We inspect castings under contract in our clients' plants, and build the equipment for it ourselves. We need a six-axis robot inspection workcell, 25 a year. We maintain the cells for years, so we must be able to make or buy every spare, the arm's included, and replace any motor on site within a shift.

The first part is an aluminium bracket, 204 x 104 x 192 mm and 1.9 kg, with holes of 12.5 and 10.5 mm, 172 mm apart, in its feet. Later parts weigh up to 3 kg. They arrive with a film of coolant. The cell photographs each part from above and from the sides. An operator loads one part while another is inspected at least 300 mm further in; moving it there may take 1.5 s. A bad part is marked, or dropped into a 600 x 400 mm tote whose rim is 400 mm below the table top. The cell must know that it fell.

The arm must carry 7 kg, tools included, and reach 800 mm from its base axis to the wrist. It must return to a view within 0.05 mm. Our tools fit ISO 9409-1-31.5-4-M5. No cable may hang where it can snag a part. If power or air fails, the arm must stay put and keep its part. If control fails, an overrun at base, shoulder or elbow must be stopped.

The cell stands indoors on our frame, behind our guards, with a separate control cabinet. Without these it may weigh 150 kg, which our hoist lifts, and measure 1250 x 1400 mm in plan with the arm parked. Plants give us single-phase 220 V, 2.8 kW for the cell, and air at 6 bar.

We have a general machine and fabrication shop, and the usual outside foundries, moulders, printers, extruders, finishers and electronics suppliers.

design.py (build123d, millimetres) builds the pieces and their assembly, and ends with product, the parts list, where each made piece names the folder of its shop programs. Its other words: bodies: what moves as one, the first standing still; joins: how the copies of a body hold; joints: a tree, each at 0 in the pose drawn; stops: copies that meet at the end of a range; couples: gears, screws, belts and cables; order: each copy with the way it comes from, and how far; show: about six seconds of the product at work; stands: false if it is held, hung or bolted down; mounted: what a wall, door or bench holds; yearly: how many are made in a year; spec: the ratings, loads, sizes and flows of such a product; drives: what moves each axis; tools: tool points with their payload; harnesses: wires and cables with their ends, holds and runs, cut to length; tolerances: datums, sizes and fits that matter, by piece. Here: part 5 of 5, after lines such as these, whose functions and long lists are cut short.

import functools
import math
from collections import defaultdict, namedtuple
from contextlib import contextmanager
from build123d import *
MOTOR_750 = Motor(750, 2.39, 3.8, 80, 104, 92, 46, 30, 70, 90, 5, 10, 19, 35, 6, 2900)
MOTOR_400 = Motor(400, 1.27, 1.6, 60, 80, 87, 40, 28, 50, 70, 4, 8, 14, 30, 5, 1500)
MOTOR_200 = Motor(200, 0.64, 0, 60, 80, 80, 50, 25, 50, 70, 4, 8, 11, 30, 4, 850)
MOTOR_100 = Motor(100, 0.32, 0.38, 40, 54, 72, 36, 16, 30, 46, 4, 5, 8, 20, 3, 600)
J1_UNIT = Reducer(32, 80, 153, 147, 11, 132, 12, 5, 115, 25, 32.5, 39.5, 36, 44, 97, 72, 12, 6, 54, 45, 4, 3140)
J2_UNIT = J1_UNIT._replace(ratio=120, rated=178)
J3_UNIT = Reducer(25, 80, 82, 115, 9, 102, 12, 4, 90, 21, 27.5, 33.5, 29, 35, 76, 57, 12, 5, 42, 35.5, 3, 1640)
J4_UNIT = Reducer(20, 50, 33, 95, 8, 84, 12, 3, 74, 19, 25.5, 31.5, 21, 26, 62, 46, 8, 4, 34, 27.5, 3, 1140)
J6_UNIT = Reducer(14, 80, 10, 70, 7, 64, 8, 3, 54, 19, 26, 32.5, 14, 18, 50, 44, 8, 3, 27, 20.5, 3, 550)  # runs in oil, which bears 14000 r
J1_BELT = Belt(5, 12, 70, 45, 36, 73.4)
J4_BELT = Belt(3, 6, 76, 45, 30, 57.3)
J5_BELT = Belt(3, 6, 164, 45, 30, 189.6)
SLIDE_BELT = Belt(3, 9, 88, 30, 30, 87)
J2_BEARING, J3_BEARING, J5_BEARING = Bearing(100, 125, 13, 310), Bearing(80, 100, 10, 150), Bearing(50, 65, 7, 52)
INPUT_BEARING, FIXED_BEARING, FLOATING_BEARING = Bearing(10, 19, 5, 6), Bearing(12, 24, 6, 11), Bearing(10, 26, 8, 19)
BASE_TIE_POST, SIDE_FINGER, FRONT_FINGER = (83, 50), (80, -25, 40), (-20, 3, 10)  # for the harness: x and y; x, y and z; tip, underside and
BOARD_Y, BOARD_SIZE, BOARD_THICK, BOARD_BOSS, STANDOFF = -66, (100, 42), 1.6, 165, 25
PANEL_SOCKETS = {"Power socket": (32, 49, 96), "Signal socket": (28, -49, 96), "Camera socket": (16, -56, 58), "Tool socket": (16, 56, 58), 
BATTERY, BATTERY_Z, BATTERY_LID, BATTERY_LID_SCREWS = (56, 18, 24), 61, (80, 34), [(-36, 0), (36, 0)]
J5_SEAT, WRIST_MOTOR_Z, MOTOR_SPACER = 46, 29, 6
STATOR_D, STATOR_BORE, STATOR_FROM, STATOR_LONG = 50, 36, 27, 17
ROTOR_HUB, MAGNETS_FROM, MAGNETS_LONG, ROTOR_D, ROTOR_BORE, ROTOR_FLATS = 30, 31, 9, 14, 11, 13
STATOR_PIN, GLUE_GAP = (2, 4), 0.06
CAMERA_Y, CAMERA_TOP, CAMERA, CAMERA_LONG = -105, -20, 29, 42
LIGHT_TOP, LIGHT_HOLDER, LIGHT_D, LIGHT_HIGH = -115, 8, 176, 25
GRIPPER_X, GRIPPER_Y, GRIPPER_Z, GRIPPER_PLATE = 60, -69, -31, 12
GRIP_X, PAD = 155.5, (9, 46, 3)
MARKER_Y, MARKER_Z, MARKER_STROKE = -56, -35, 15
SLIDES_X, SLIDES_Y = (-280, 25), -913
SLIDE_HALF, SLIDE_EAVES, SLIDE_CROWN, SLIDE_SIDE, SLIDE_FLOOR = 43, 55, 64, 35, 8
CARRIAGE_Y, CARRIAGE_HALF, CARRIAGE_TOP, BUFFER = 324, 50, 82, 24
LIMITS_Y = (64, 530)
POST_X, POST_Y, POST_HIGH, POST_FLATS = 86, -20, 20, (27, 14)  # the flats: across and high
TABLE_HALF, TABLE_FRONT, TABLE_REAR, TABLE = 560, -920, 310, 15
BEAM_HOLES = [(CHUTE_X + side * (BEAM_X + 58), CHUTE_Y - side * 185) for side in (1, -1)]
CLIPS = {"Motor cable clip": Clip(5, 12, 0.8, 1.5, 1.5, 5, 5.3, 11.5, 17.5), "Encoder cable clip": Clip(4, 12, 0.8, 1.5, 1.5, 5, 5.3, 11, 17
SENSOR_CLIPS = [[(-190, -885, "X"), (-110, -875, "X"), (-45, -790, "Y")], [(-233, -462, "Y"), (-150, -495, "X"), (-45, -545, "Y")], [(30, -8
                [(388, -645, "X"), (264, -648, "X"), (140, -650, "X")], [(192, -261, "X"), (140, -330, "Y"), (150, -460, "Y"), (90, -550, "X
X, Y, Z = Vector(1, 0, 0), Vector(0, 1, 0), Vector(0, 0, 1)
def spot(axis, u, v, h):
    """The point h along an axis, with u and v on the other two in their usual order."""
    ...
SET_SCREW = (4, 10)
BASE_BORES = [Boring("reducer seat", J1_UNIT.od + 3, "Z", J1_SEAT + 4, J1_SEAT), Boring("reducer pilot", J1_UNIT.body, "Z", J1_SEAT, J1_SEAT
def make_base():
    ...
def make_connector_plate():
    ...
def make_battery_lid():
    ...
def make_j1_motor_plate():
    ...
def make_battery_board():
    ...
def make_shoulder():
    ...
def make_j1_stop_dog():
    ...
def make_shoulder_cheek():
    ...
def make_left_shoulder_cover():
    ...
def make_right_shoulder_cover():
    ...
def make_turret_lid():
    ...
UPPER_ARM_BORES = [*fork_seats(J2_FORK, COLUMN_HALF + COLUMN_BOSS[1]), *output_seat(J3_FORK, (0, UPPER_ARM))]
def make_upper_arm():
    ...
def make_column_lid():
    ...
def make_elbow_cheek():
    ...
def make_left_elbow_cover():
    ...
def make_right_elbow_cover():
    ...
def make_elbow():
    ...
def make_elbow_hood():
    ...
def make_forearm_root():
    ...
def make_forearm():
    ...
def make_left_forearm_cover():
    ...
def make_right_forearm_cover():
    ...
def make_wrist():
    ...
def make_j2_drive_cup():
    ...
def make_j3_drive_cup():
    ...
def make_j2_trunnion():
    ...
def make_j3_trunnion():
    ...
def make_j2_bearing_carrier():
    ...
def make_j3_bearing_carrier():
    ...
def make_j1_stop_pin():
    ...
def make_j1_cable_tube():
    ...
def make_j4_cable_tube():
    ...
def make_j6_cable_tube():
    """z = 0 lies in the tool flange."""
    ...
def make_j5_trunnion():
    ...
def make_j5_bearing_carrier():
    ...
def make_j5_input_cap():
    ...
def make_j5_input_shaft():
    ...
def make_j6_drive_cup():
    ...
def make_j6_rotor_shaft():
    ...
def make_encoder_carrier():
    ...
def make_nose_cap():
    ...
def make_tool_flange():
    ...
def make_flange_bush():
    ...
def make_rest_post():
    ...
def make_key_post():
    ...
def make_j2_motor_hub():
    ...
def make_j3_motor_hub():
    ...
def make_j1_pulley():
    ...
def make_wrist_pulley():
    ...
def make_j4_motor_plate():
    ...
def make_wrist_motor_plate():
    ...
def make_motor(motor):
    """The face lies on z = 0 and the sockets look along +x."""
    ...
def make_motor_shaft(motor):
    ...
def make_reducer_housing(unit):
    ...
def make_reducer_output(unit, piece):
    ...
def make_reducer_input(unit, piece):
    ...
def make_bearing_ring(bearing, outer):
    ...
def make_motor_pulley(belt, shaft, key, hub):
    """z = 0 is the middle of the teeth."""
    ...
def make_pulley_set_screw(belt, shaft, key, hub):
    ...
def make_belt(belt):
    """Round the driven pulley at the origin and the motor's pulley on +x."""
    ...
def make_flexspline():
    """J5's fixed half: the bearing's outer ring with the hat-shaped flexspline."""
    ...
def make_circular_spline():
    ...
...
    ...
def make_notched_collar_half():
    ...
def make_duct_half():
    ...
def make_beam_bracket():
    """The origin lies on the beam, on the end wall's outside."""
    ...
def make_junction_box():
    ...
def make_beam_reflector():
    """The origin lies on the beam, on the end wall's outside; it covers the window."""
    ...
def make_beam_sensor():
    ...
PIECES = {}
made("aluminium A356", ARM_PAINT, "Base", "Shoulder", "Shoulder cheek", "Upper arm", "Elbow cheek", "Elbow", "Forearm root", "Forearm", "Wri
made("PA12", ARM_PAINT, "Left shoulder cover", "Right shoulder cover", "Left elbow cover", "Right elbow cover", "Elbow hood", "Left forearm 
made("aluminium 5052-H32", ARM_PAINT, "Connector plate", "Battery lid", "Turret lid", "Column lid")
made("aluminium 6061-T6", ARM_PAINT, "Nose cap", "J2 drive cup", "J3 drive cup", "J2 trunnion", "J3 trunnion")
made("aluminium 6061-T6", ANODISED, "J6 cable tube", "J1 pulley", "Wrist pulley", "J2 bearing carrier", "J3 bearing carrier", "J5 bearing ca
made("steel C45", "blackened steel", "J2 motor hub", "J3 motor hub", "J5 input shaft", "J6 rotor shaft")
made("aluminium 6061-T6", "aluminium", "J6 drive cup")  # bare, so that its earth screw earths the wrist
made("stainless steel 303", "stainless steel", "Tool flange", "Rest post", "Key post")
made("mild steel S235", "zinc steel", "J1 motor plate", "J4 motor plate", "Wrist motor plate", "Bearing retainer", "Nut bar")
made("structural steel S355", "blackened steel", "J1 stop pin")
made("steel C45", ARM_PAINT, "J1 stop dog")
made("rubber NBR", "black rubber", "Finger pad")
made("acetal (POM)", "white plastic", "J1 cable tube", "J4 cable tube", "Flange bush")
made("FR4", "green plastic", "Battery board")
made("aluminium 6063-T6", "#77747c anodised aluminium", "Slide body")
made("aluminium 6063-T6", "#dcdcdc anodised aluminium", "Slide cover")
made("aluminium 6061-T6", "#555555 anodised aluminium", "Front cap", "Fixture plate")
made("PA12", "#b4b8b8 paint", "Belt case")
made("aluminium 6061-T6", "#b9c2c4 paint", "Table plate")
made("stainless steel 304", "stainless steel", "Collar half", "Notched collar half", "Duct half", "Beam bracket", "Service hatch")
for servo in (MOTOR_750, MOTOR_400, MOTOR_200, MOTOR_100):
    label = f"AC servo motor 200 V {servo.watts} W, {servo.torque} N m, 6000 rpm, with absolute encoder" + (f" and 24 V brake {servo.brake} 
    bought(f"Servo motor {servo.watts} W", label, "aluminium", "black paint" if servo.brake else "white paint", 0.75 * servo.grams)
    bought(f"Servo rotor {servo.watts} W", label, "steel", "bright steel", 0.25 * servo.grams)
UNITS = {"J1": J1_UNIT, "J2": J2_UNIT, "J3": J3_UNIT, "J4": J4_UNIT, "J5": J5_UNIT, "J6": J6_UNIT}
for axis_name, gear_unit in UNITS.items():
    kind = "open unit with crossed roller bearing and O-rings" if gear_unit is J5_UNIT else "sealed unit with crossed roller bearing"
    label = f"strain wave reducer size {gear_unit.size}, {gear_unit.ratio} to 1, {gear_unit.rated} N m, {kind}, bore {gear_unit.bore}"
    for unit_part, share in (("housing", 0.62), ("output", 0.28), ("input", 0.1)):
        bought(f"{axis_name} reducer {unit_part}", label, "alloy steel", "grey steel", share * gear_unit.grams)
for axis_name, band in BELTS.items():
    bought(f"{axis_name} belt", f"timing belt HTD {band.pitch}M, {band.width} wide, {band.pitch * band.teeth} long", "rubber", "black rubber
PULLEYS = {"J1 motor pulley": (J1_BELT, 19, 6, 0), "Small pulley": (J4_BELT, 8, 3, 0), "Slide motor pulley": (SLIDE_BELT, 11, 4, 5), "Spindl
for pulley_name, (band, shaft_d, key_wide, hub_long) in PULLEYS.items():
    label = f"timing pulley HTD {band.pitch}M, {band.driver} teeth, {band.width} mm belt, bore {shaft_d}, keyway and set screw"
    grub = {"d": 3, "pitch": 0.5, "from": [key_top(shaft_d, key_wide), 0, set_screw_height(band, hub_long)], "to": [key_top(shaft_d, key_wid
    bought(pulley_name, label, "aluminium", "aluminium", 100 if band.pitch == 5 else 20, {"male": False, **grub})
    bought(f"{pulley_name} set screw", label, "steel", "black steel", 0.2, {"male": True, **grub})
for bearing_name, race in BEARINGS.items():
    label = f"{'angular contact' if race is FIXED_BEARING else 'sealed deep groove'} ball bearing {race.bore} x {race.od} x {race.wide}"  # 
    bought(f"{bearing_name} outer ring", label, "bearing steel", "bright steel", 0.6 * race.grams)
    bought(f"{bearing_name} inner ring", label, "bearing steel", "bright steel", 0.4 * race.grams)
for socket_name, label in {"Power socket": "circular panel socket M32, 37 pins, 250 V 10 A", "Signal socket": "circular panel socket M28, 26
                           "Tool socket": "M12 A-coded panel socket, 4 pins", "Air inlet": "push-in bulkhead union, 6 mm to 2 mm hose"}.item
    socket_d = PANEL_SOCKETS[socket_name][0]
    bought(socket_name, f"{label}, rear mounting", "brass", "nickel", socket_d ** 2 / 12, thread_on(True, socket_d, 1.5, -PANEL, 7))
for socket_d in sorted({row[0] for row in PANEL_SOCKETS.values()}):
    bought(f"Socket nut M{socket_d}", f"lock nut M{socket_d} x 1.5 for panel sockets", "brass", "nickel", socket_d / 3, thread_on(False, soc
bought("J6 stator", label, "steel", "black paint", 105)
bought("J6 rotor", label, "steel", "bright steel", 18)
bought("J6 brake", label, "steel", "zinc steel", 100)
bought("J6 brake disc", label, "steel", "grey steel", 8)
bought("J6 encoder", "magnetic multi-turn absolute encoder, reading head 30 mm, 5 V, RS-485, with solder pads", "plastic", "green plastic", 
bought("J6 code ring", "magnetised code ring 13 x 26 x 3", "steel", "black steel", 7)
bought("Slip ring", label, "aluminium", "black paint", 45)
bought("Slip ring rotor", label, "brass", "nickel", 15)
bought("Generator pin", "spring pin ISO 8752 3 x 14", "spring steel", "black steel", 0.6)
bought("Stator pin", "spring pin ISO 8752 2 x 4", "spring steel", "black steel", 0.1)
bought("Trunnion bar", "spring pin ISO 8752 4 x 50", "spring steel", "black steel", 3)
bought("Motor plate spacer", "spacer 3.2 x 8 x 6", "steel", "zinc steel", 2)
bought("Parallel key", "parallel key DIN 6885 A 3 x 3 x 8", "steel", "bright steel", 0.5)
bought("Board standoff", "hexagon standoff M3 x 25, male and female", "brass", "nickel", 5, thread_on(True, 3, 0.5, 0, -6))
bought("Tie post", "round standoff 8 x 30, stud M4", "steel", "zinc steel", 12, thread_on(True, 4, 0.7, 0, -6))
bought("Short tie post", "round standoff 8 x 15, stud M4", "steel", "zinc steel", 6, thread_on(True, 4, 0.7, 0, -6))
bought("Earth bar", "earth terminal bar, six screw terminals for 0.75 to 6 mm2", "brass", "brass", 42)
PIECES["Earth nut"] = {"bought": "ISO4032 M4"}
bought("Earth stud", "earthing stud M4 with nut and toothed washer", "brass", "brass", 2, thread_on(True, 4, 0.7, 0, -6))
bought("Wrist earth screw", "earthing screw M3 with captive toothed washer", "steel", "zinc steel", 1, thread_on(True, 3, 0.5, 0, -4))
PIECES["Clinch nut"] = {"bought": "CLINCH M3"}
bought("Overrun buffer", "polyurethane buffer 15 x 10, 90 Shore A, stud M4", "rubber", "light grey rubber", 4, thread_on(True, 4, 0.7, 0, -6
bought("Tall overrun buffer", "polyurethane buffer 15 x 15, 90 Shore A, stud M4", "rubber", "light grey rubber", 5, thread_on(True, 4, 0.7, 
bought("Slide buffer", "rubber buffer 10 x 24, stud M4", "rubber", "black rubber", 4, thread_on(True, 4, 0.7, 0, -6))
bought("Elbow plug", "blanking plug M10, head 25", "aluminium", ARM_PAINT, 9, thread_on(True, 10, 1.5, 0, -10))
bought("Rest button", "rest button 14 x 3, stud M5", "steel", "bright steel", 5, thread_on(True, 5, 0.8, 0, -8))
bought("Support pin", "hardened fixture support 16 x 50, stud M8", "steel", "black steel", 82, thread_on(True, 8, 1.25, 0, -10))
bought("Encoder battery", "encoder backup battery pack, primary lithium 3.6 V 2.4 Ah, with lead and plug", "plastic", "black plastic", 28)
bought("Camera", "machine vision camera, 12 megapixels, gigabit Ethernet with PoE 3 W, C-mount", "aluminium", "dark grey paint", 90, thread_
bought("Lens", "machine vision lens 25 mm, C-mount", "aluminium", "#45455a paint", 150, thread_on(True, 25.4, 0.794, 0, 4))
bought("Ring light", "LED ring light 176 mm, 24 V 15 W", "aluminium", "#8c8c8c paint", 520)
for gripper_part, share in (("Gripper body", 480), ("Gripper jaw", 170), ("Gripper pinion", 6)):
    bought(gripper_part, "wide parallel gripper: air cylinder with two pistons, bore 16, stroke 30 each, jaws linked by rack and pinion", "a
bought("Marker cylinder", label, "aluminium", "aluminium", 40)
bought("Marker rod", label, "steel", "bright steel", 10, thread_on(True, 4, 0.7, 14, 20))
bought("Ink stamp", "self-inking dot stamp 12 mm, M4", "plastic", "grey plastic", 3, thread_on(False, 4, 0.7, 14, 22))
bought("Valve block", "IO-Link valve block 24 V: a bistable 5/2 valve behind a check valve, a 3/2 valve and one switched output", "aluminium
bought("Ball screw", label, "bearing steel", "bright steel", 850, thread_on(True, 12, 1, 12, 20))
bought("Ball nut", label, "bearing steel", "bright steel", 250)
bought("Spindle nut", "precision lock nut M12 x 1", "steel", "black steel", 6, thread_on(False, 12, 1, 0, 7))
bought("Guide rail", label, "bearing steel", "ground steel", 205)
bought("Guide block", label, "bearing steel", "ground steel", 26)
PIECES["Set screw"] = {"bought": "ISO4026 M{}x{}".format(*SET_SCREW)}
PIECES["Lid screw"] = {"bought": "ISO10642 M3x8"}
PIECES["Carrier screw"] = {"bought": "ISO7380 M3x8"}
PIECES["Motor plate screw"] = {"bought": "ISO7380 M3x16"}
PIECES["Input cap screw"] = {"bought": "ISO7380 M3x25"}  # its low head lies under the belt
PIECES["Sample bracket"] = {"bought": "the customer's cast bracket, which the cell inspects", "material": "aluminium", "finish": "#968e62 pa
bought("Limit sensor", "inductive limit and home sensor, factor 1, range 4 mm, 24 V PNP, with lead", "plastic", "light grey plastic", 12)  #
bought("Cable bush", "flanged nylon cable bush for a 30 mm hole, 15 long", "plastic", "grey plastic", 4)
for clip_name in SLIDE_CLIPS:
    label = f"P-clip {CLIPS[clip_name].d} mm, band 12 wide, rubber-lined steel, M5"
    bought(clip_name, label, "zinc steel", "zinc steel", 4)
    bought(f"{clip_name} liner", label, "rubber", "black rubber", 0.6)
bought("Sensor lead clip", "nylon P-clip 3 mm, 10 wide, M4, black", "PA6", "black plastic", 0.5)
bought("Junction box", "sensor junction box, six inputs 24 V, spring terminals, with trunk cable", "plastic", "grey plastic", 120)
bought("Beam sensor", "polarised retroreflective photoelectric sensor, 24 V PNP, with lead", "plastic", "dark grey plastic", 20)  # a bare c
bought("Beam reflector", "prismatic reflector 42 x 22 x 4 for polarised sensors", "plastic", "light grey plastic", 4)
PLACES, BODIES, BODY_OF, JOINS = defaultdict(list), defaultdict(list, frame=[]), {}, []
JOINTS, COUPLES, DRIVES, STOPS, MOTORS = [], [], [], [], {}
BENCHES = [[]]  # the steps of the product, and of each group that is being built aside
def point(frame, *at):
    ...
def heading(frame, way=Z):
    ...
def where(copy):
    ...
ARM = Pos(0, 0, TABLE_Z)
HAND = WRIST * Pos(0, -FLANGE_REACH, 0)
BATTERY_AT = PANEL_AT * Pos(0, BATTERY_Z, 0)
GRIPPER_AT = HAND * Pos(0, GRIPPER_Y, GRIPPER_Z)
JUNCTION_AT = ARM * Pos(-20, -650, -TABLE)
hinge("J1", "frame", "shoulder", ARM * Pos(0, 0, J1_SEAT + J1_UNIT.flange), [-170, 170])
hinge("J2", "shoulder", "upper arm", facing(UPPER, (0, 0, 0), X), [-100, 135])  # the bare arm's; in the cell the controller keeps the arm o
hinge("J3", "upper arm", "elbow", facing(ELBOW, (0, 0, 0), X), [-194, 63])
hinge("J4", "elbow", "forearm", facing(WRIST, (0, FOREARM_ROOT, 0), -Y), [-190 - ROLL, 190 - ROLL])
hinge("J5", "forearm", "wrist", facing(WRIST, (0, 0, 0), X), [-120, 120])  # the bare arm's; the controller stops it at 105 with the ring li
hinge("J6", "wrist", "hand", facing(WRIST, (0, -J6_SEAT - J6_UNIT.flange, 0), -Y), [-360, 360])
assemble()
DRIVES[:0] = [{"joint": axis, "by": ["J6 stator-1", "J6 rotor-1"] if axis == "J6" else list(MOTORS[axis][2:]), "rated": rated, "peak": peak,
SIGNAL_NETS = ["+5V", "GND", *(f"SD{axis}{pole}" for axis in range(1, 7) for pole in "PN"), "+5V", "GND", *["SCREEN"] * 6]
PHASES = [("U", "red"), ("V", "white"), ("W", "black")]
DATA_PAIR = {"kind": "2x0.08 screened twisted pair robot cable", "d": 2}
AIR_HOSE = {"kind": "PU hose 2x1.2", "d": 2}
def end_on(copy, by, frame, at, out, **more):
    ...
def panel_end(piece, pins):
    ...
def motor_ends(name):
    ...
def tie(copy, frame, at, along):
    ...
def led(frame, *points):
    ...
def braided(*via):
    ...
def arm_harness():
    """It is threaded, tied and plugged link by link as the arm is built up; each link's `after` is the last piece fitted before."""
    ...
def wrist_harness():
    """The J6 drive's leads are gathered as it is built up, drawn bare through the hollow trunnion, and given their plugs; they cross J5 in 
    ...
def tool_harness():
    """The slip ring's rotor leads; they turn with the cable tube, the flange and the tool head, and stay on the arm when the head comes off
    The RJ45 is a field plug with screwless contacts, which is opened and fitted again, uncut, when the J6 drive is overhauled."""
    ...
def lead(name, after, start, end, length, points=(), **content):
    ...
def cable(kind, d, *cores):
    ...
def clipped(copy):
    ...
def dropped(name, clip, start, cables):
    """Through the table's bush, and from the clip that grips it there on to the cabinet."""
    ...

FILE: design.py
def base_leads():
    """The battery's plug pair lies behind its lid, and comes out through the window with it."""
    def cell_plug(other, out):
        return {"by": "JST SM 2", "at": point(BATTERY_AT, 0, 20, 22), "out": list(out), "row": [0, 1, 0], "mates": other, "body": "frame"}

    def cell_wires(start, end):
        return [[net, f"{start}.{pin}", f"{end}.{pin}", f"AWG26 {colour}", 0.001] for pin, (net, colour) in enumerate((("CELL", "red"), ("GND", "black")), 1)]

    signal = lead("Signal", "Turret lid-1", panel_end("Signal socket", 22), {"board": "Battery board-1", "ref": "J7"}, 0, holds={"inlet": tie("Tie post-2", ARM, (8 - BASE_TIE_POST[0], BASE_TIE_POST[1], 123), Y)},
                  runs=[braided("a", 145, *led(ARM, (-52, 100, 68)), "inlet", 150, *led(ARM, (-30, -40, 95)), "b"), ["cell", 150, *led(ARM, (-34, 124, 62), (-48, 100, 52)), "inlet", 135, *led(ARM, (-50, -36, 106)), "backup"]],
                  wires=[*([SIGNAL_NETS[pin - 1], f"a.{pin}", f"b.{pin}", f"AWG24 PTFE flex {colour}", 0.25] for pin, colour in ((1, "red"), (2, "black"), (15, "red"), (16, "black"))), *cell_wires("cell", "backup")],
                  cables=[{**DATA_PAIR, "from": "a", "to": "b", "cores": [[SIGNAL_NETS[pin - 1], str(pin), str(pin), colour, 0.02] for pin, colour in ((k, "blue"), (k + 1, "white"), (16 + k // 2, "grey"))]} for k in range(3, 15, 2)])
    signal["ends"].update(cell=cell_plug("Backup.b", -X), backup={"board": "Battery board-1", "ref": "J8"})
    backup = lead("Backup", "Turret lid-1", end_on("Encoder battery-1", "lead", BATTERY_AT, (22, 0, BATTERY[2]), Z), cell_plug("Signal.cell", X), 75, led(ARM, (34, 120, 66), (36, 128, 78)), wires=cell_wires("a", "b"))
    return [signal, backup]


def tool_leads():
    def hose(name, x, copy, port, length, points=()):
        return lead(name, "Tie post-5", end_on("Valve block-1", "fitting", HAND, (x, VALVES[2], -84), -Y), end_on(copy, "fitting", HAND, port, -Z), length, led(HAND, *points), cables=[{**AIR_HOSE, "from": "a", "to": "b"}])

    light = lead("Ring light", "Tie post-5", end_on("Ring light-1", "lead", HAND, (0, CAMERA_Y + LIGHT_D / 2 - 4, LIGHT_TOP - LIGHT_HOLDER), Z), end_on("Valve block-1", "JST GH 2", HAND, (12, -24, VALVES[3]), -Z, row=heading(HAND, X)), 30,
                 wires=[["LIGHT", "a.1", "b.1", "AWG26 flex brown", 0.63], ["0V", "a.2", "b.2", "AWG26 flex blue", 0.63]])
    return [hose("Grip hose", 38, "Gripper body-1", (78, GRIPPER_Y + 11, GRIPPER_Z - 35), 66, [(56, -57, -85)]), hose("Release hose", 26, "Gripper body-1", (78, GRIPPER_Y - 11, GRIPPER_Z - 35), 90, [(50, -76, -86)]),
            hose("Marker hose", 4, "Marker cylinder-1", (4, MARKER_Y, MARKER_Z - 12.5), 48), light]


def slide_leads():
    leads = []
    for k, name in enumerate(("left slide", "right slide")):
        power, encoder = motor_ends(name).values()
        leads.append(dropped(f"{name} motor", f"Motor cable clip liner-{k + 1}", power,
                             cables=cable("4x0.34 motor cable 600 V", 5, *((pin, phase, colour, 1.5) for pin, (phase, colour) in enumerate(PHASES, 1)), (4, "PE", "green-yellow", 0))))
        leads.append(dropped(f"{name} encoder", f"Encoder cable clip liner-{k + 1}", encoder,
                             cables=cable("4x0.14 screened twisted pair cable", 4, (1, "+5V", "red", 0.08), (2, "GND", "black", 0.08), (4, "SCREEN", "grey", 0), (5, "SDP", "blue", 0.02), (6, "SDN", "white", 0.02))))
    return leads


def sensor_leads():
    """Each lead drops through its hole and runs to the junction box in clips under the table."""
    limits = [limit_cable_hole(x, y) for x in SLIDES_X for y in LIMITS_Y]
    ways = [("Limit sensor-1", limits[0], (-25, -30), -Y), ("Limit sensor-2", limits[1], (-25, 30), Y), ("Limit sensor-3", limits[2], (25, -30), -Y), ("Limit sensor-4", limits[3], (0, 30), Y),
            ("Beam sensor-1", BEAM_HOLES[0], (45, 0), X), ("Beam sensor-2", BEAM_HOLES[1], (25, 30), Y)]
    leads, free = [], (copy for copy in BODY_OF if copy.startswith("Sensor lead clip"))
    for n, ((sensor, hole, port, out), clips) in enumerate(zip(ways, SENSOR_CLIPS), 1):
        start = end_on(sensor, "lead", where(sensor), *(((SLIDE_HALF + 4, -16, 18), -Y) if n < 5 else ((15.5, -15, 0), X)))
        end = end_on("Junction box-1", "ferrule", JUNCTION_AT, (*port, -12), out, row=list(Z.cross(out)))
        holds = {f"clip {k}": clipped(next(free)) for k, _ in enumerate(clips, 1)}
        stops = [("a", start), *holds.items(), ("b", end)]
        through = point(ARM, *hole, -TABLE / 2)
        run = ["a", round(math.dist(start["at"], through) + math.dist(through, stops[1][1]["at"])) + 22, through, stops[1][0]]
        for (_, before), (name, here) in zip(stops[1:], stops[2:]):
            run += [round(1.1 * math.dist(before["at"], here["at"]) if name != "b" or n == 6 else math.dist(before["at"], here["at"])), name]
        leads.append(lead(f"Sensor {n}", stops[-2][1]["by"], start, end, 0, holds=holds, runs=[run],
                          cables=cable("3x0.14 cable", 3, (1, "+24V", "brown", 0.03), (2, "0V", "blue", 0.03), (3, f"IN{n}", "black", 0.01))))
    inputs = [(n + 2, f"IN{n}", colour, 0.01) for n, colour in enumerate(("white", "green", "yellow", "grey", "pink", "red"), 1)]
    trunk = lead("Sensor trunk", "Junction box-1", end_on("Junction box-1", "lead", JUNCTION_AT, (-45, 0, -12), -X), {"by": "open", "at": point(JUNCTION_AT, -105, 0, -12), "out": [1, 0, 0]}, 60,
                 cables=cable("8x0.25 cable", 6, (1, "+24V", "brown", 0.2), (2, "0V", "blue", 0.2), *inputs))
    stud = where("Earth stud-6")
    earth = lead("Table earth", "Earth stud-6", end_on("Earth stud-6", "ring M4", stud, (0, 0, 2), -X, row=heading(stud)), {"by": "open", "at": point(stud, -80, 0, 8), "out": heading(stud, X)}, 71,
                 wires=[["PE", "a.1", "b.1", "2.5 mm2 green-yellow"]])
    return [*leads, trunk, earth]


HARNESSES = [arm_harness(), wrist_harness(), tool_harness(), *base_leads(), *tool_leads(), *slide_leads(), *sensor_leads()]


def copies(piece, shape):
    return [at * shape for at in PLACES[piece]]


if __name__ == "__main__":
    assembly = Compound(children=[
        *copies("Base", make_base()),  # Base
        *copies("Shoulder", make_shoulder()),  # Shoulder
        *copies("Shoulder cheek", make_shoulder_cheek()),  # Shoulder cheek
        *copies("Upper arm", make_upper_arm()),  # Upper arm
        *copies("Elbow cheek", make_elbow_cheek()),  # Elbow cheek
        *copies("Elbow", make_elbow()),  # Elbow
        *copies("Forearm root", make_forearm_root()),  # Forearm root
        *copies("Forearm", make_forearm()),  # Forearm
        *copies("Wrist", make_wrist()),  # Wrist
        *copies("Left shoulder cover", make_left_shoulder_cover()),  # Left shoulder cover
        *copies("Right shoulder cover", make_right_shoulder_cover()),  # Right shoulder cover
        *copies("Left elbow cover", make_left_elbow_cover()),  # Left elbow cover
        *copies("Right elbow cover", make_right_elbow_cover()),  # Right elbow cover
        *copies("Elbow hood", make_elbow_hood()),  # Elbow hood
        *copies("Left forearm cover", make_left_forearm_cover()),  # Left forearm cover
        *copies("Right forearm cover", make_right_forearm_cover()),  # Right forearm cover
        *copies("Connector plate", make_connector_plate()),  # Connector plate
        *copies("Battery lid", make_battery_lid()),  # Battery lid
        *copies("Turret lid", make_turret_lid()),  # Turret lid
        *copies("Column lid", make_column_lid()),  # Column lid
        *copies("Nose cap", make_nose_cap()),  # Nose cap
        *copies("J2 drive cup", make_j2_drive_cup()),  # J2 drive cup
        *copies("J3 drive cup", make_j3_drive_cup()),  # J3 drive cup
        *copies("J2 trunnion", make_j2_trunnion()),  # J2 trunnion
        *copies("J3 trunnion", make_j3_trunnion()),  # J3 trunnion
        *copies("J6 cable tube", make_j6_cable_tube()),  # J6 cable tube
        *copies("J1 pulley", make_j1_pulley()),  # J1 pulley
        *copies("Wrist pulley", make_wrist_pulley()),  # Wrist pulley
        *copies("J2 bearing carrier", make_j2_bearing_carrier()),  # J2 bearing carrier
        *copies("J3 bearing carrier", make_j3_bearing_carrier()),  # J3 bearing carrier
        *copies("J5 bearing carrier", make_j5_bearing_carrier()),  # J5 bearing carrier
        *copies("J5 trunnion", make_j5_trunnion()),  # J5 trunnion
        *copies("J5 input cap", make_j5_input_cap()),  # J5 input cap
        *copies("Encoder carrier", make_encoder_carrier()),  # Encoder carrier
        *copies("Tool plate", make_tool_plate()),  # Tool plate
        *copies("Gripper plate", make_gripper_plate()),  # Gripper plate
        *copies("Camera arm", make_camera_arm()),  # Camera arm
        *copies("Camera bridge", make_camera_bridge()),  # Camera bridge
        *copies("Light holder", make_light_holder()),  # Light holder
        *copies("Finger", make_finger()),  # Finger
        *copies("Bearing block", make_bearing_block()),  # Bearing block
        *copies("Carriage", make_carriage()),  # Carriage
        *copies("J2 motor hub", make_j2_motor_hub()),  # J2 motor hub
        *copies("J3 motor hub", make_j3_motor_hub()),  # J3 motor hub
        *copies("J5 input shaft", make_j5_input_shaft()),  # J5 input shaft
        *copies("J6 rotor shaft", make_j6_rotor_shaft()),  # J6 rotor shaft
        *copies("J6 drive cup", make_j6_drive_cup()),  # J6 drive cup
        *copies("Tool flange", make_tool_flange()),  # Tool flange
        *copies("Rest post", make_rest_post()),  # Rest post
        *copies("Key post", make_key_post()),  # Key post
        *copies("J1 motor plate", make_j1_motor_plate()),  # J1 motor plate
        *copies("J4 motor plate", make_j4_motor_plate()),  # J4 motor plate
        *copies("Wrist motor plate", make_wrist_motor_plate()),  # Wrist motor plate
        *copies("Bearing retainer", make_bearing_retainer()),  # Bearing retainer
        *copies("Nut bar", make_nut_bar()),  # Nut bar
        *copies("J1 stop pin", make_j1_stop_pin()),  # J1 stop pin
        *copies("J1 stop dog", make_j1_stop_dog()),  # J1 stop dog
        *copies("Finger pad", make_finger_pad()),  # Finger pad
        *copies("J1 cable tube", make_j1_cable_tube()),  # J1 cable tube
        *copies("J4 cable tube", make_j4_cable_tube()),  # J4 cable tube
        *copies("Flange bush", make_flange_bush()),  # Flange bush
        *copies("Battery board", make_battery_board()),  # Battery board
        *copies("Slide body", make_slide_body()),  # Slide body
        *copies("Slide cover", make_slide_cover()),  # Slide cover
        *copies("Front cap", make_front_cap()),  # Front cap
        *copies("Fixture plate", make_fixture_plate()),  # Fixture plate
        *copies("Belt case", make_belt_case()),  # Belt case
        *copies("Table plate", make_table_plate()),  # Table plate
        *copies("Collar half", make_collar_half()),  # Collar half
        *copies("Notched collar half", make_notched_collar_half()),  # Notched collar half
        *copies("Duct half", make_duct_half()),  # Duct half
        *copies("Beam bracket", make_beam_bracket()),  # Beam bracket
        *copies("Service hatch", make_service_hatch()),  # Service hatch
        *copies("Servo motor 750 W", make_motor(MOTOR_750)),  # Servo motor 750 W
        *copies("Servo rotor 750 W", make_motor_shaft(MOTOR_750)),  # Servo rotor 750 W
        *copies("Servo motor 400 W", make_motor(MOTOR_400)),  # Servo motor 400 W
        *copies("Servo rotor 400 W", make_motor_shaft(MOTOR_400)),  # Servo rotor 400 W
        *copies("Servo motor 200 W", make_motor(MOTOR_200)),  # Servo motor 200 W
        *copies("Servo rotor 200 W", make_motor_shaft(MOTOR_200)),  # Servo rotor 200 W
        *copies("Servo motor 100 W", make_motor(MOTOR_100)),  # Servo motor 100 W
        *copies("Servo rotor 100 W", make_motor_shaft(MOTOR_100)),  # Servo rotor 100 W
        *copies("J1 reducer housing", make_reducer_housing(J1_UNIT)),  # J1 reducer housing
        *copies("J1 reducer output", make_reducer_output(J1_UNIT, "J1 reducer output")),  # J1 reducer output
        *copies("J1 reducer input", make_reducer_input(J1_UNIT, "J1 reducer input")),  # J1 reducer input
        *copies("J2 reducer housing", make_reducer_housing(J2_UNIT)),  # J2 reducer housing
        *copies("J2 reducer output", make_reducer_output(J2_UNIT, "J2 reducer output")),  # J2 reducer output
        *copies("J2 reducer input", make_reducer_input(J2_UNIT, "J2 reducer input")),  # J2 reducer input
        *copies("J3 reducer housing", make_reducer_housing(J3_UNIT)),  # J3 reducer housing
        *copies("J3 reducer output", make_reducer_output(J3_UNIT, "J3 reducer output")),  # J3 reducer output
        *copies("J3 reducer input", make_reducer_input(J3_UNIT, "J3 reducer input")),  # J3 reducer input
        *copies("J4 reducer housing", make_reducer_housing(J4_UNIT)),  # J4 reducer housing
        *copies("J4 reducer output", make_reducer_output(J4_UNIT, "J4 reducer output")),  # J4 reducer output
        *copies("J4 reducer input", make_reducer_input(J4_UNIT, "J4 reducer input")),  # J4 reducer input
        *copies("J5 reducer housing", make_flexspline()),  # J5 reducer housing
        *copies("J5 reducer output", make_circular_spline()),  # J5 reducer output
        *copies("J5 reducer input", make_wave_generator()),  # J5 reducer input
        *copies("J6 reducer housing", make_reducer_housing(J6_UNIT)),  # J6 reducer housing
        *copies("J6 reducer output", make_reducer_output(J6_UNIT, "J6 reducer output")),  # J6 reducer output
        *copies("J6 reducer input", make_reducer_input(J6_UNIT, "J6 reducer input")),  # J6 reducer input
        *copies("J1 belt", make_belt(J1_BELT)),  # J1 belt
        *copies("J4 belt", make_belt(J4_BELT)),  # J4 belt
        *copies("J5 belt", make_belt(J5_BELT)),  # J5 belt
        *copies("Slide belt", make_belt(SLIDE_BELT)),  # Slide belt
        *copies("J1 motor pulley", make_motor_pulley(*PULLEYS["J1 motor pulley"])),  # J1 motor pulley
        *copies("J1 motor pulley set screw", make_pulley_set_screw(*PULLEYS["J1 motor pulley"])),  # J1 motor pulley set screw
        *copies("Small pulley", make_motor_pulley(*PULLEYS["Small pulley"])),  # Small pulley
        *copies("Small pulley set screw", make_pulley_set_screw(*PULLEYS["Small pulley"])),  # Small pulley set screw
        *copies("Slide motor pulley", make_motor_pulley(*PULLEYS["Slide motor pulley"])),  # Slide motor pulley
        *copies("Slide motor pulley set screw", make_pulley_set_screw(*PULLEYS["Slide motor pulley"])),  # Slide motor pulley set screw
        *copies("Spindle pulley", make_motor_pulley(*PULLEYS["Spindle pulley"])),  # Spindle pulley
        *copies("Spindle pulley set screw", make_pulley_set_screw(*PULLEYS["Spindle pulley"])),  # Spindle pulley set screw
        *copies("J2 bearing outer ring", make_bearing_ring(J2_BEARING, outer=True)),  # J2 bearing outer ring
        *copies("J2 bearing inner ring", make_bearing_ring(J2_BEARING, outer=False)),  # J2 bearing inner ring
        *copies("J3 bearing outer ring", make_bearing_ring(J3_BEARING, outer=True)),  # J3 bearing outer ring
        *copies("J3 bearing inner ring", make_bearing_ring(J3_BEARING, outer=False)),  # J3 bearing inner ring
        *copies("J5 bearing outer ring", make_bearing_ring(J5_BEARING, outer=True)),  # J5 bearing outer ring
        *copies("J5 bearing inner ring", make_bearing_ring(J5_BEARING, outer=False)),  # J5 bearing inner ring
        *copies("Input bearing outer ring", make_bearing_ring(INPUT_BEARING, outer=True)),  # Input bearing outer ring
        *copies("Input bearing inner ring", make_bearing_ring(INPUT_BEARING, outer=False)),  # Input bearing inner ring
        *copies("Fixed bearing outer ring", make_bearing_ring(FIXED_BEARING, outer=True)),  # Fixed bearing outer ring
        *copies("Fixed bearing inner ring", make_bearing_ring(FIXED_BEARING, outer=False)),  # Fixed bearing inner ring
        *copies("Floating bearing outer ring", make_bearing_ring(FLOATING_BEARING, outer=True)),  # Floating bearing outer ring
        *copies("Floating bearing inner ring", make_bearing_ring(FLOATING_BEARING, outer=False)),  # Floating bearing inner ring
        *copies("Power socket", make_panel_socket(PANEL_SOCKETS["Power socket"][0])),  # Power socket
        *copies("Signal socket", make_panel_socket(PANEL_SOCKETS["Signal socket"][0])),  # Signal socket
        *copies("Camera socket", make_panel_socket(PANEL_SOCKETS["Camera socket"][0])),  # Camera socket
        *copies("Tool socket", make_panel_socket(PANEL_SOCKETS["Tool socket"][0])),  # Tool socket
        *copies("Air inlet", make_panel_socket(PANEL_SOCKETS["Air inlet"][0])),  # Air inlet
        *copies("Socket nut M12", make_panel_nut(12)),  # Socket nut M12
        *copies("Socket nut M16", make_panel_nut(16)),  # Socket nut M16
        *copies("Socket nut M28", make_panel_nut(28)),  # Socket nut M28
        *copies("Socket nut M32", make_panel_nut(32)),  # Socket nut M32
        *copies("J6 stator", make_j6_stator()),  # J6 stator
        *copies("J6 rotor", make_ring(ROTOR_HUB, STATOR_BORE - 1, MAGNETS_LONG)),  # J6 rotor
        *copies("J6 brake", make_j6_brake()),  # J6 brake
        *copies("J6 brake disc", make_j6_brake_disc()),  # J6 brake disc
        *copies("J6 encoder", make_j6_encoder()),  # J6 encoder
        *copies("J6 code ring", make_ring(ROTOR_FLATS, 26, 3)),  # J6 code ring
        *copies("Slip ring", make_slip_ring()),  # Slip ring
        *copies("Slip ring rotor", make_slip_ring_rotor()),  # Slip ring rotor
        *copies("Generator pin", make_pin(3, 14)),  # Generator pin
        *copies("Stator pin", make_pin(*STATOR_PIN)),  # Stator pin
        *copies("Trunnion bar", make_pin(4, 50)),  # Trunnion bar
        *copies("Motor plate spacer", make_ring(3.2, 8, MOTOR_SPACER)),  # Motor plate spacer
        *copies("Parallel key", make_parallel_key()),  # Parallel key
        *copies("Board standoff", make_standoff(3, 5.5, STANDOFF, "Board standoff")),  # Board standoff
        *copies("Tie post", make_stud_part(4, 6, 8, 30, key=3)),  # Tie post
        *copies("Short tie post", make_stud_part(4, 6, 8, 15, key=3)),  # Short tie post
        *copies("Earth bar", make_earth_bar()),  # Earth bar
        *copies("Earth nut", make_earth_nut()),  # Earth nut
        *copies("Earth stud", make_standoff(4, 7, 4, "Earth stud")),  # Earth stud
        *copies("Wrist earth screw", make_stud_part(3, 4, 5.6, 4.5, key=2.5)),  # Wrist earth screw
        *copies("Clinch nut", make_clinch_nut()),  # Clinch nut
        *copies("Overrun buffer", make_stud_part(4, 6, 15, 10)),  # Overrun buffer
        *copies("Tall overrun buffer", make_stud_part(4, 6, 15, 15)),  # Tall overrun buffer
        *copies("Slide buffer", make_stud_part(4, 6, 10, BUFFER)),  # Slide buffer
        *copies("Elbow plug", make_stud_part(10, 10, 25, 5, key=5)),  # Elbow plug
        *copies("Rest button", make_stud_part(5, 8, 14, 3, key=3)),  # Rest button
        *copies("Support pin", make_stud_part(8, 10, 16, POST_HIGH + BRACKET_RING[0], key=5)),  # Support pin
        *copies("Encoder battery", make_battery()),  # Encoder battery
        *copies("Camera", make_camera()),  # Camera
        *copies("Lens", make_lens()),  # Lens
        *copies("Ring light", make_ring_light()),  # Ring light
        *copies("Gripper body", make_gripper_body()),  # Gripper body
        *copies("Gripper jaw", make_gripper_jaw()),  # Gripper jaw
        *copies("Gripper pinion", make_gripper_pinion()),  # Gripper pinion
        *copies("Marker cylinder", make_marker_cylinder()),  # Marker cylinder
        *copies("Marker rod", make_marker_rod()),  # Marker rod
        *copies("Ink stamp", make_ink_stamp()),  # Ink stamp
        *copies("Valve block", make_valve_block()),  # Valve block
        *copies("Ball screw", make_ball_screw()),  # Ball screw
        *copies("Ball nut", make_ball_nut()),  # Ball nut
        *copies("Spindle nut", make_spindle_nut()),  # Spindle nut
        *copies("Guide rail", make_guide_rail()),  # Guide rail
        *copies("Guide block", make_guide_block()),  # Guide block

        *copies("Set screw", make_set_screw(*SET_SCREW)),  # Set screw
        *copies("Carrier screw", make_button_screw(8)),  # Carrier screw
        *copies("Lid screw", make_lid_screw()),  # Lid screw
        *copies("Motor plate screw", make_button_screw(16)),  # Motor plate screw
        *copies("Input cap screw", make_button_screw(25)),  # Input cap screw
        *copies("Sample bracket", make_sample_bracket()),  # Sample bracket
        *copies("Limit sensor", make_limit_sensor()),  # Limit sensor
        *copies("Cable bush", make_cable_bush()),  # Cable bush
        *copies("Motor cable clip", make_clip_band(CLIPS["Motor cable clip"])),  # Motor cable clip
        *copies("Motor cable clip liner", make_clip_liner(CLIPS["Motor cable clip"])),  # Motor cable clip liner
        *copies("Encoder cable clip", make_clip_band(CLIPS["Encoder cable clip"])),  # Encoder cable clip
        *copies("Encoder cable clip liner", make_clip_liner(CLIPS["Encoder cable clip"])),  # Encoder cable clip liner
        *copies("Sensor lead clip", make_clip_band(CLIPS["Sensor lead clip"])),  # Sensor lead clip
        *copies("Junction box", make_junction_box()),  # Junction box
        *copies("Beam sensor", make_beam_sensor()),  # Beam sensor
        *copies("Beam reflector", make_beam_reflector()),  # Beam reflector
        *copies("Dowel 3x10", make_pin(3, 10)),  # Dowel 3x10
        *copies("Dowel 5x12", make_pin(5, 12)),  # Dowel 5x12
        *copies("Dowel 8x20", make_pin(8, 20)),  # Dowel 8x20
        *copies("Screw M2x5", make_screw(2, 5)),  # Screw M2x5
        *copies("Screw M3x8", make_screw(3, 8)),  # Screw M3x8
        *copies("Screw M3x10", make_screw(3, 10)),  # Screw M3x10
        *copies("Screw M3x12", make_screw(3, 12)),  # Screw M3x12
        *copies("Screw M3x16", make_screw(3, 16)),  # Screw M3x16
        *copies("Screw M3x20", make_screw(3, 20)),  # Screw M3x20
        *copies("Screw M3x25", make_screw(3, 25)),  # Screw M3x25
        *copies("Screw M3x30", make_screw(3, 30)),  # Screw M3x30
        *copies("Screw M4x10", make_screw(4, 10)),  # Screw M4x10
        *copies("Screw M4x12", make_screw(4, 12)),  # Screw M4x12
        *copies("Screw M4x16", make_screw(4, 16)),  # Screw M4x16
        *copies("Screw M4x20", make_screw(4, 20)),  # Screw M4x20
        *copies("Screw M4x35", make_screw(4, 35)),  # Screw M4x35
        *copies("Screw M4x50", make_screw(4, 50)),  # Screw M4x50
        *copies("Screw M5x10", make_screw(5, 10)),  # Screw M5x10
        *copies("Screw M5x12", make_screw(5, 12)),  # Screw M5x12
        *copies("Screw M5x16", make_screw(5, 16)),  # Screw M5x16
        *copies("Screw M5x20", make_screw(5, 20)),  # Screw M5x20
        *copies("Screw M5x60", make_screw(5, 60)),  # Screw M5x60
        *copies("Screw M6x20", make_screw(6, 20)),  # Screw M6x20
        *copies("Screw M6x25", make_screw(6, 25)),  # Screw M6x25
        *copies("Screw M10x25", make_screw(10, 25)),  # Screw M10x25
    ])

LOADING = -200  # a slide's place in front of the operator, 10 short of its limit sensor


def close_sizes(borings):
    """Pilots that are too wide for the boring head are milled to size."""
    return {"general": "ISO 2768-mK", "features": [{"at": list(spot(b.axis, *b.at, (b.mouth + b.floor) / 2)), "d": b.d, "size": "H8"} for b in borings if b.fit and b.d > 100]}


def pose(*angles):
    return dict(zip(UNITS, angles))


product = {
    "name": "Six-axis robot arm inspection workcell",
    "yearly": 25,
    "pieces": PIECES,
    "bodies": dict(BODIES),
    "joins": JOINS,
    "joints": JOINTS,
    "couples": COUPLES,
    "stops": STOPS,
    "drives": DRIVES,
    "tools": [{"on": "Finger-1", "at": point(GRIPPER_AT, GRIP_X, 0, 0), "payload_kg": 3.4}],  # with the 3.6 kg tool head, the arm's 7 kg
    "harnesses": HARNESSES,
    "order": BENCHES[0],
    "show": [
        {"move": {**pose(-25, 9, 30, -6, -39, 0), "right slide": LOADING}, "seconds": 0.8},  # camera over the left bracket; the right slide runs out to be loaded
        {"move": pose(-5, 19, 30, 20, -52, -52), "seconds": 0.6},  # its flank
        {"move": pose(-27.5, 28, 27, -6, -55, 90), "seconds": 0.7},  # the marker is turned down
        {"move": pose(-27.5, 39.68, 28.34, -6, -68.02, 90), "seconds": 0.4},
        {"move": {"mark": MARKER_STROKE - 4}, "seconds": 0.3},  # the stamp meets the roof with stroke in hand
        {"move": {**pose(-27.5, 20, 27, -6, -47, 90), "mark": 0, "right slide": -120}, "seconds": 0.4},
        {"move": {**pose(2, 1, 38, -6, -39, 0), "left slide": LOADING, "right slide": 0}, "seconds": 0.8},  # the stations change
        {"move": pose(6.4, 9.85, 36.44, 2.82, -46.64, -96.08), "seconds": 0.5},  # the gripper is turned down
        {"move": pose(6.4, 22.43, 40.57, 1.18, -63.18, -93.25), "seconds": 0.4},
        {"move": {"grip": 28}, "seconds": 0.5},  # its pads squeeze the bracket's roof, and its ledges reach under it
        {"move": {"grip": 15}, "seconds": 0.2},
        {"move": pose(6.4, 9.85, 36.44, 2.82, -46.64, -96.08), "seconds": 0.3},
        {"move": {**pose(39.3, 7.8, 44.4, -8.1, -52.2, -88.7), "grip": 0}, "seconds": 0.6},  # over the chute's mouth
        {"move": {**pose(0, 0, 0, 0, 0, 0), "left slide": 0}, "seconds": 0.8},
    ],
    "tolerances": {"Base": close_sizes(BASE_BORES), "Upper arm": close_sizes(UPPER_ARM_BORES)},
    "stands": False,
    "mounted": ["Table plate-1"],
    "spec": {"grams": 135000, "volts": 220, "watts": 2800},  # the mass is an estimate: a 48 kg arm, tool head, two slides, chute and table plate
}
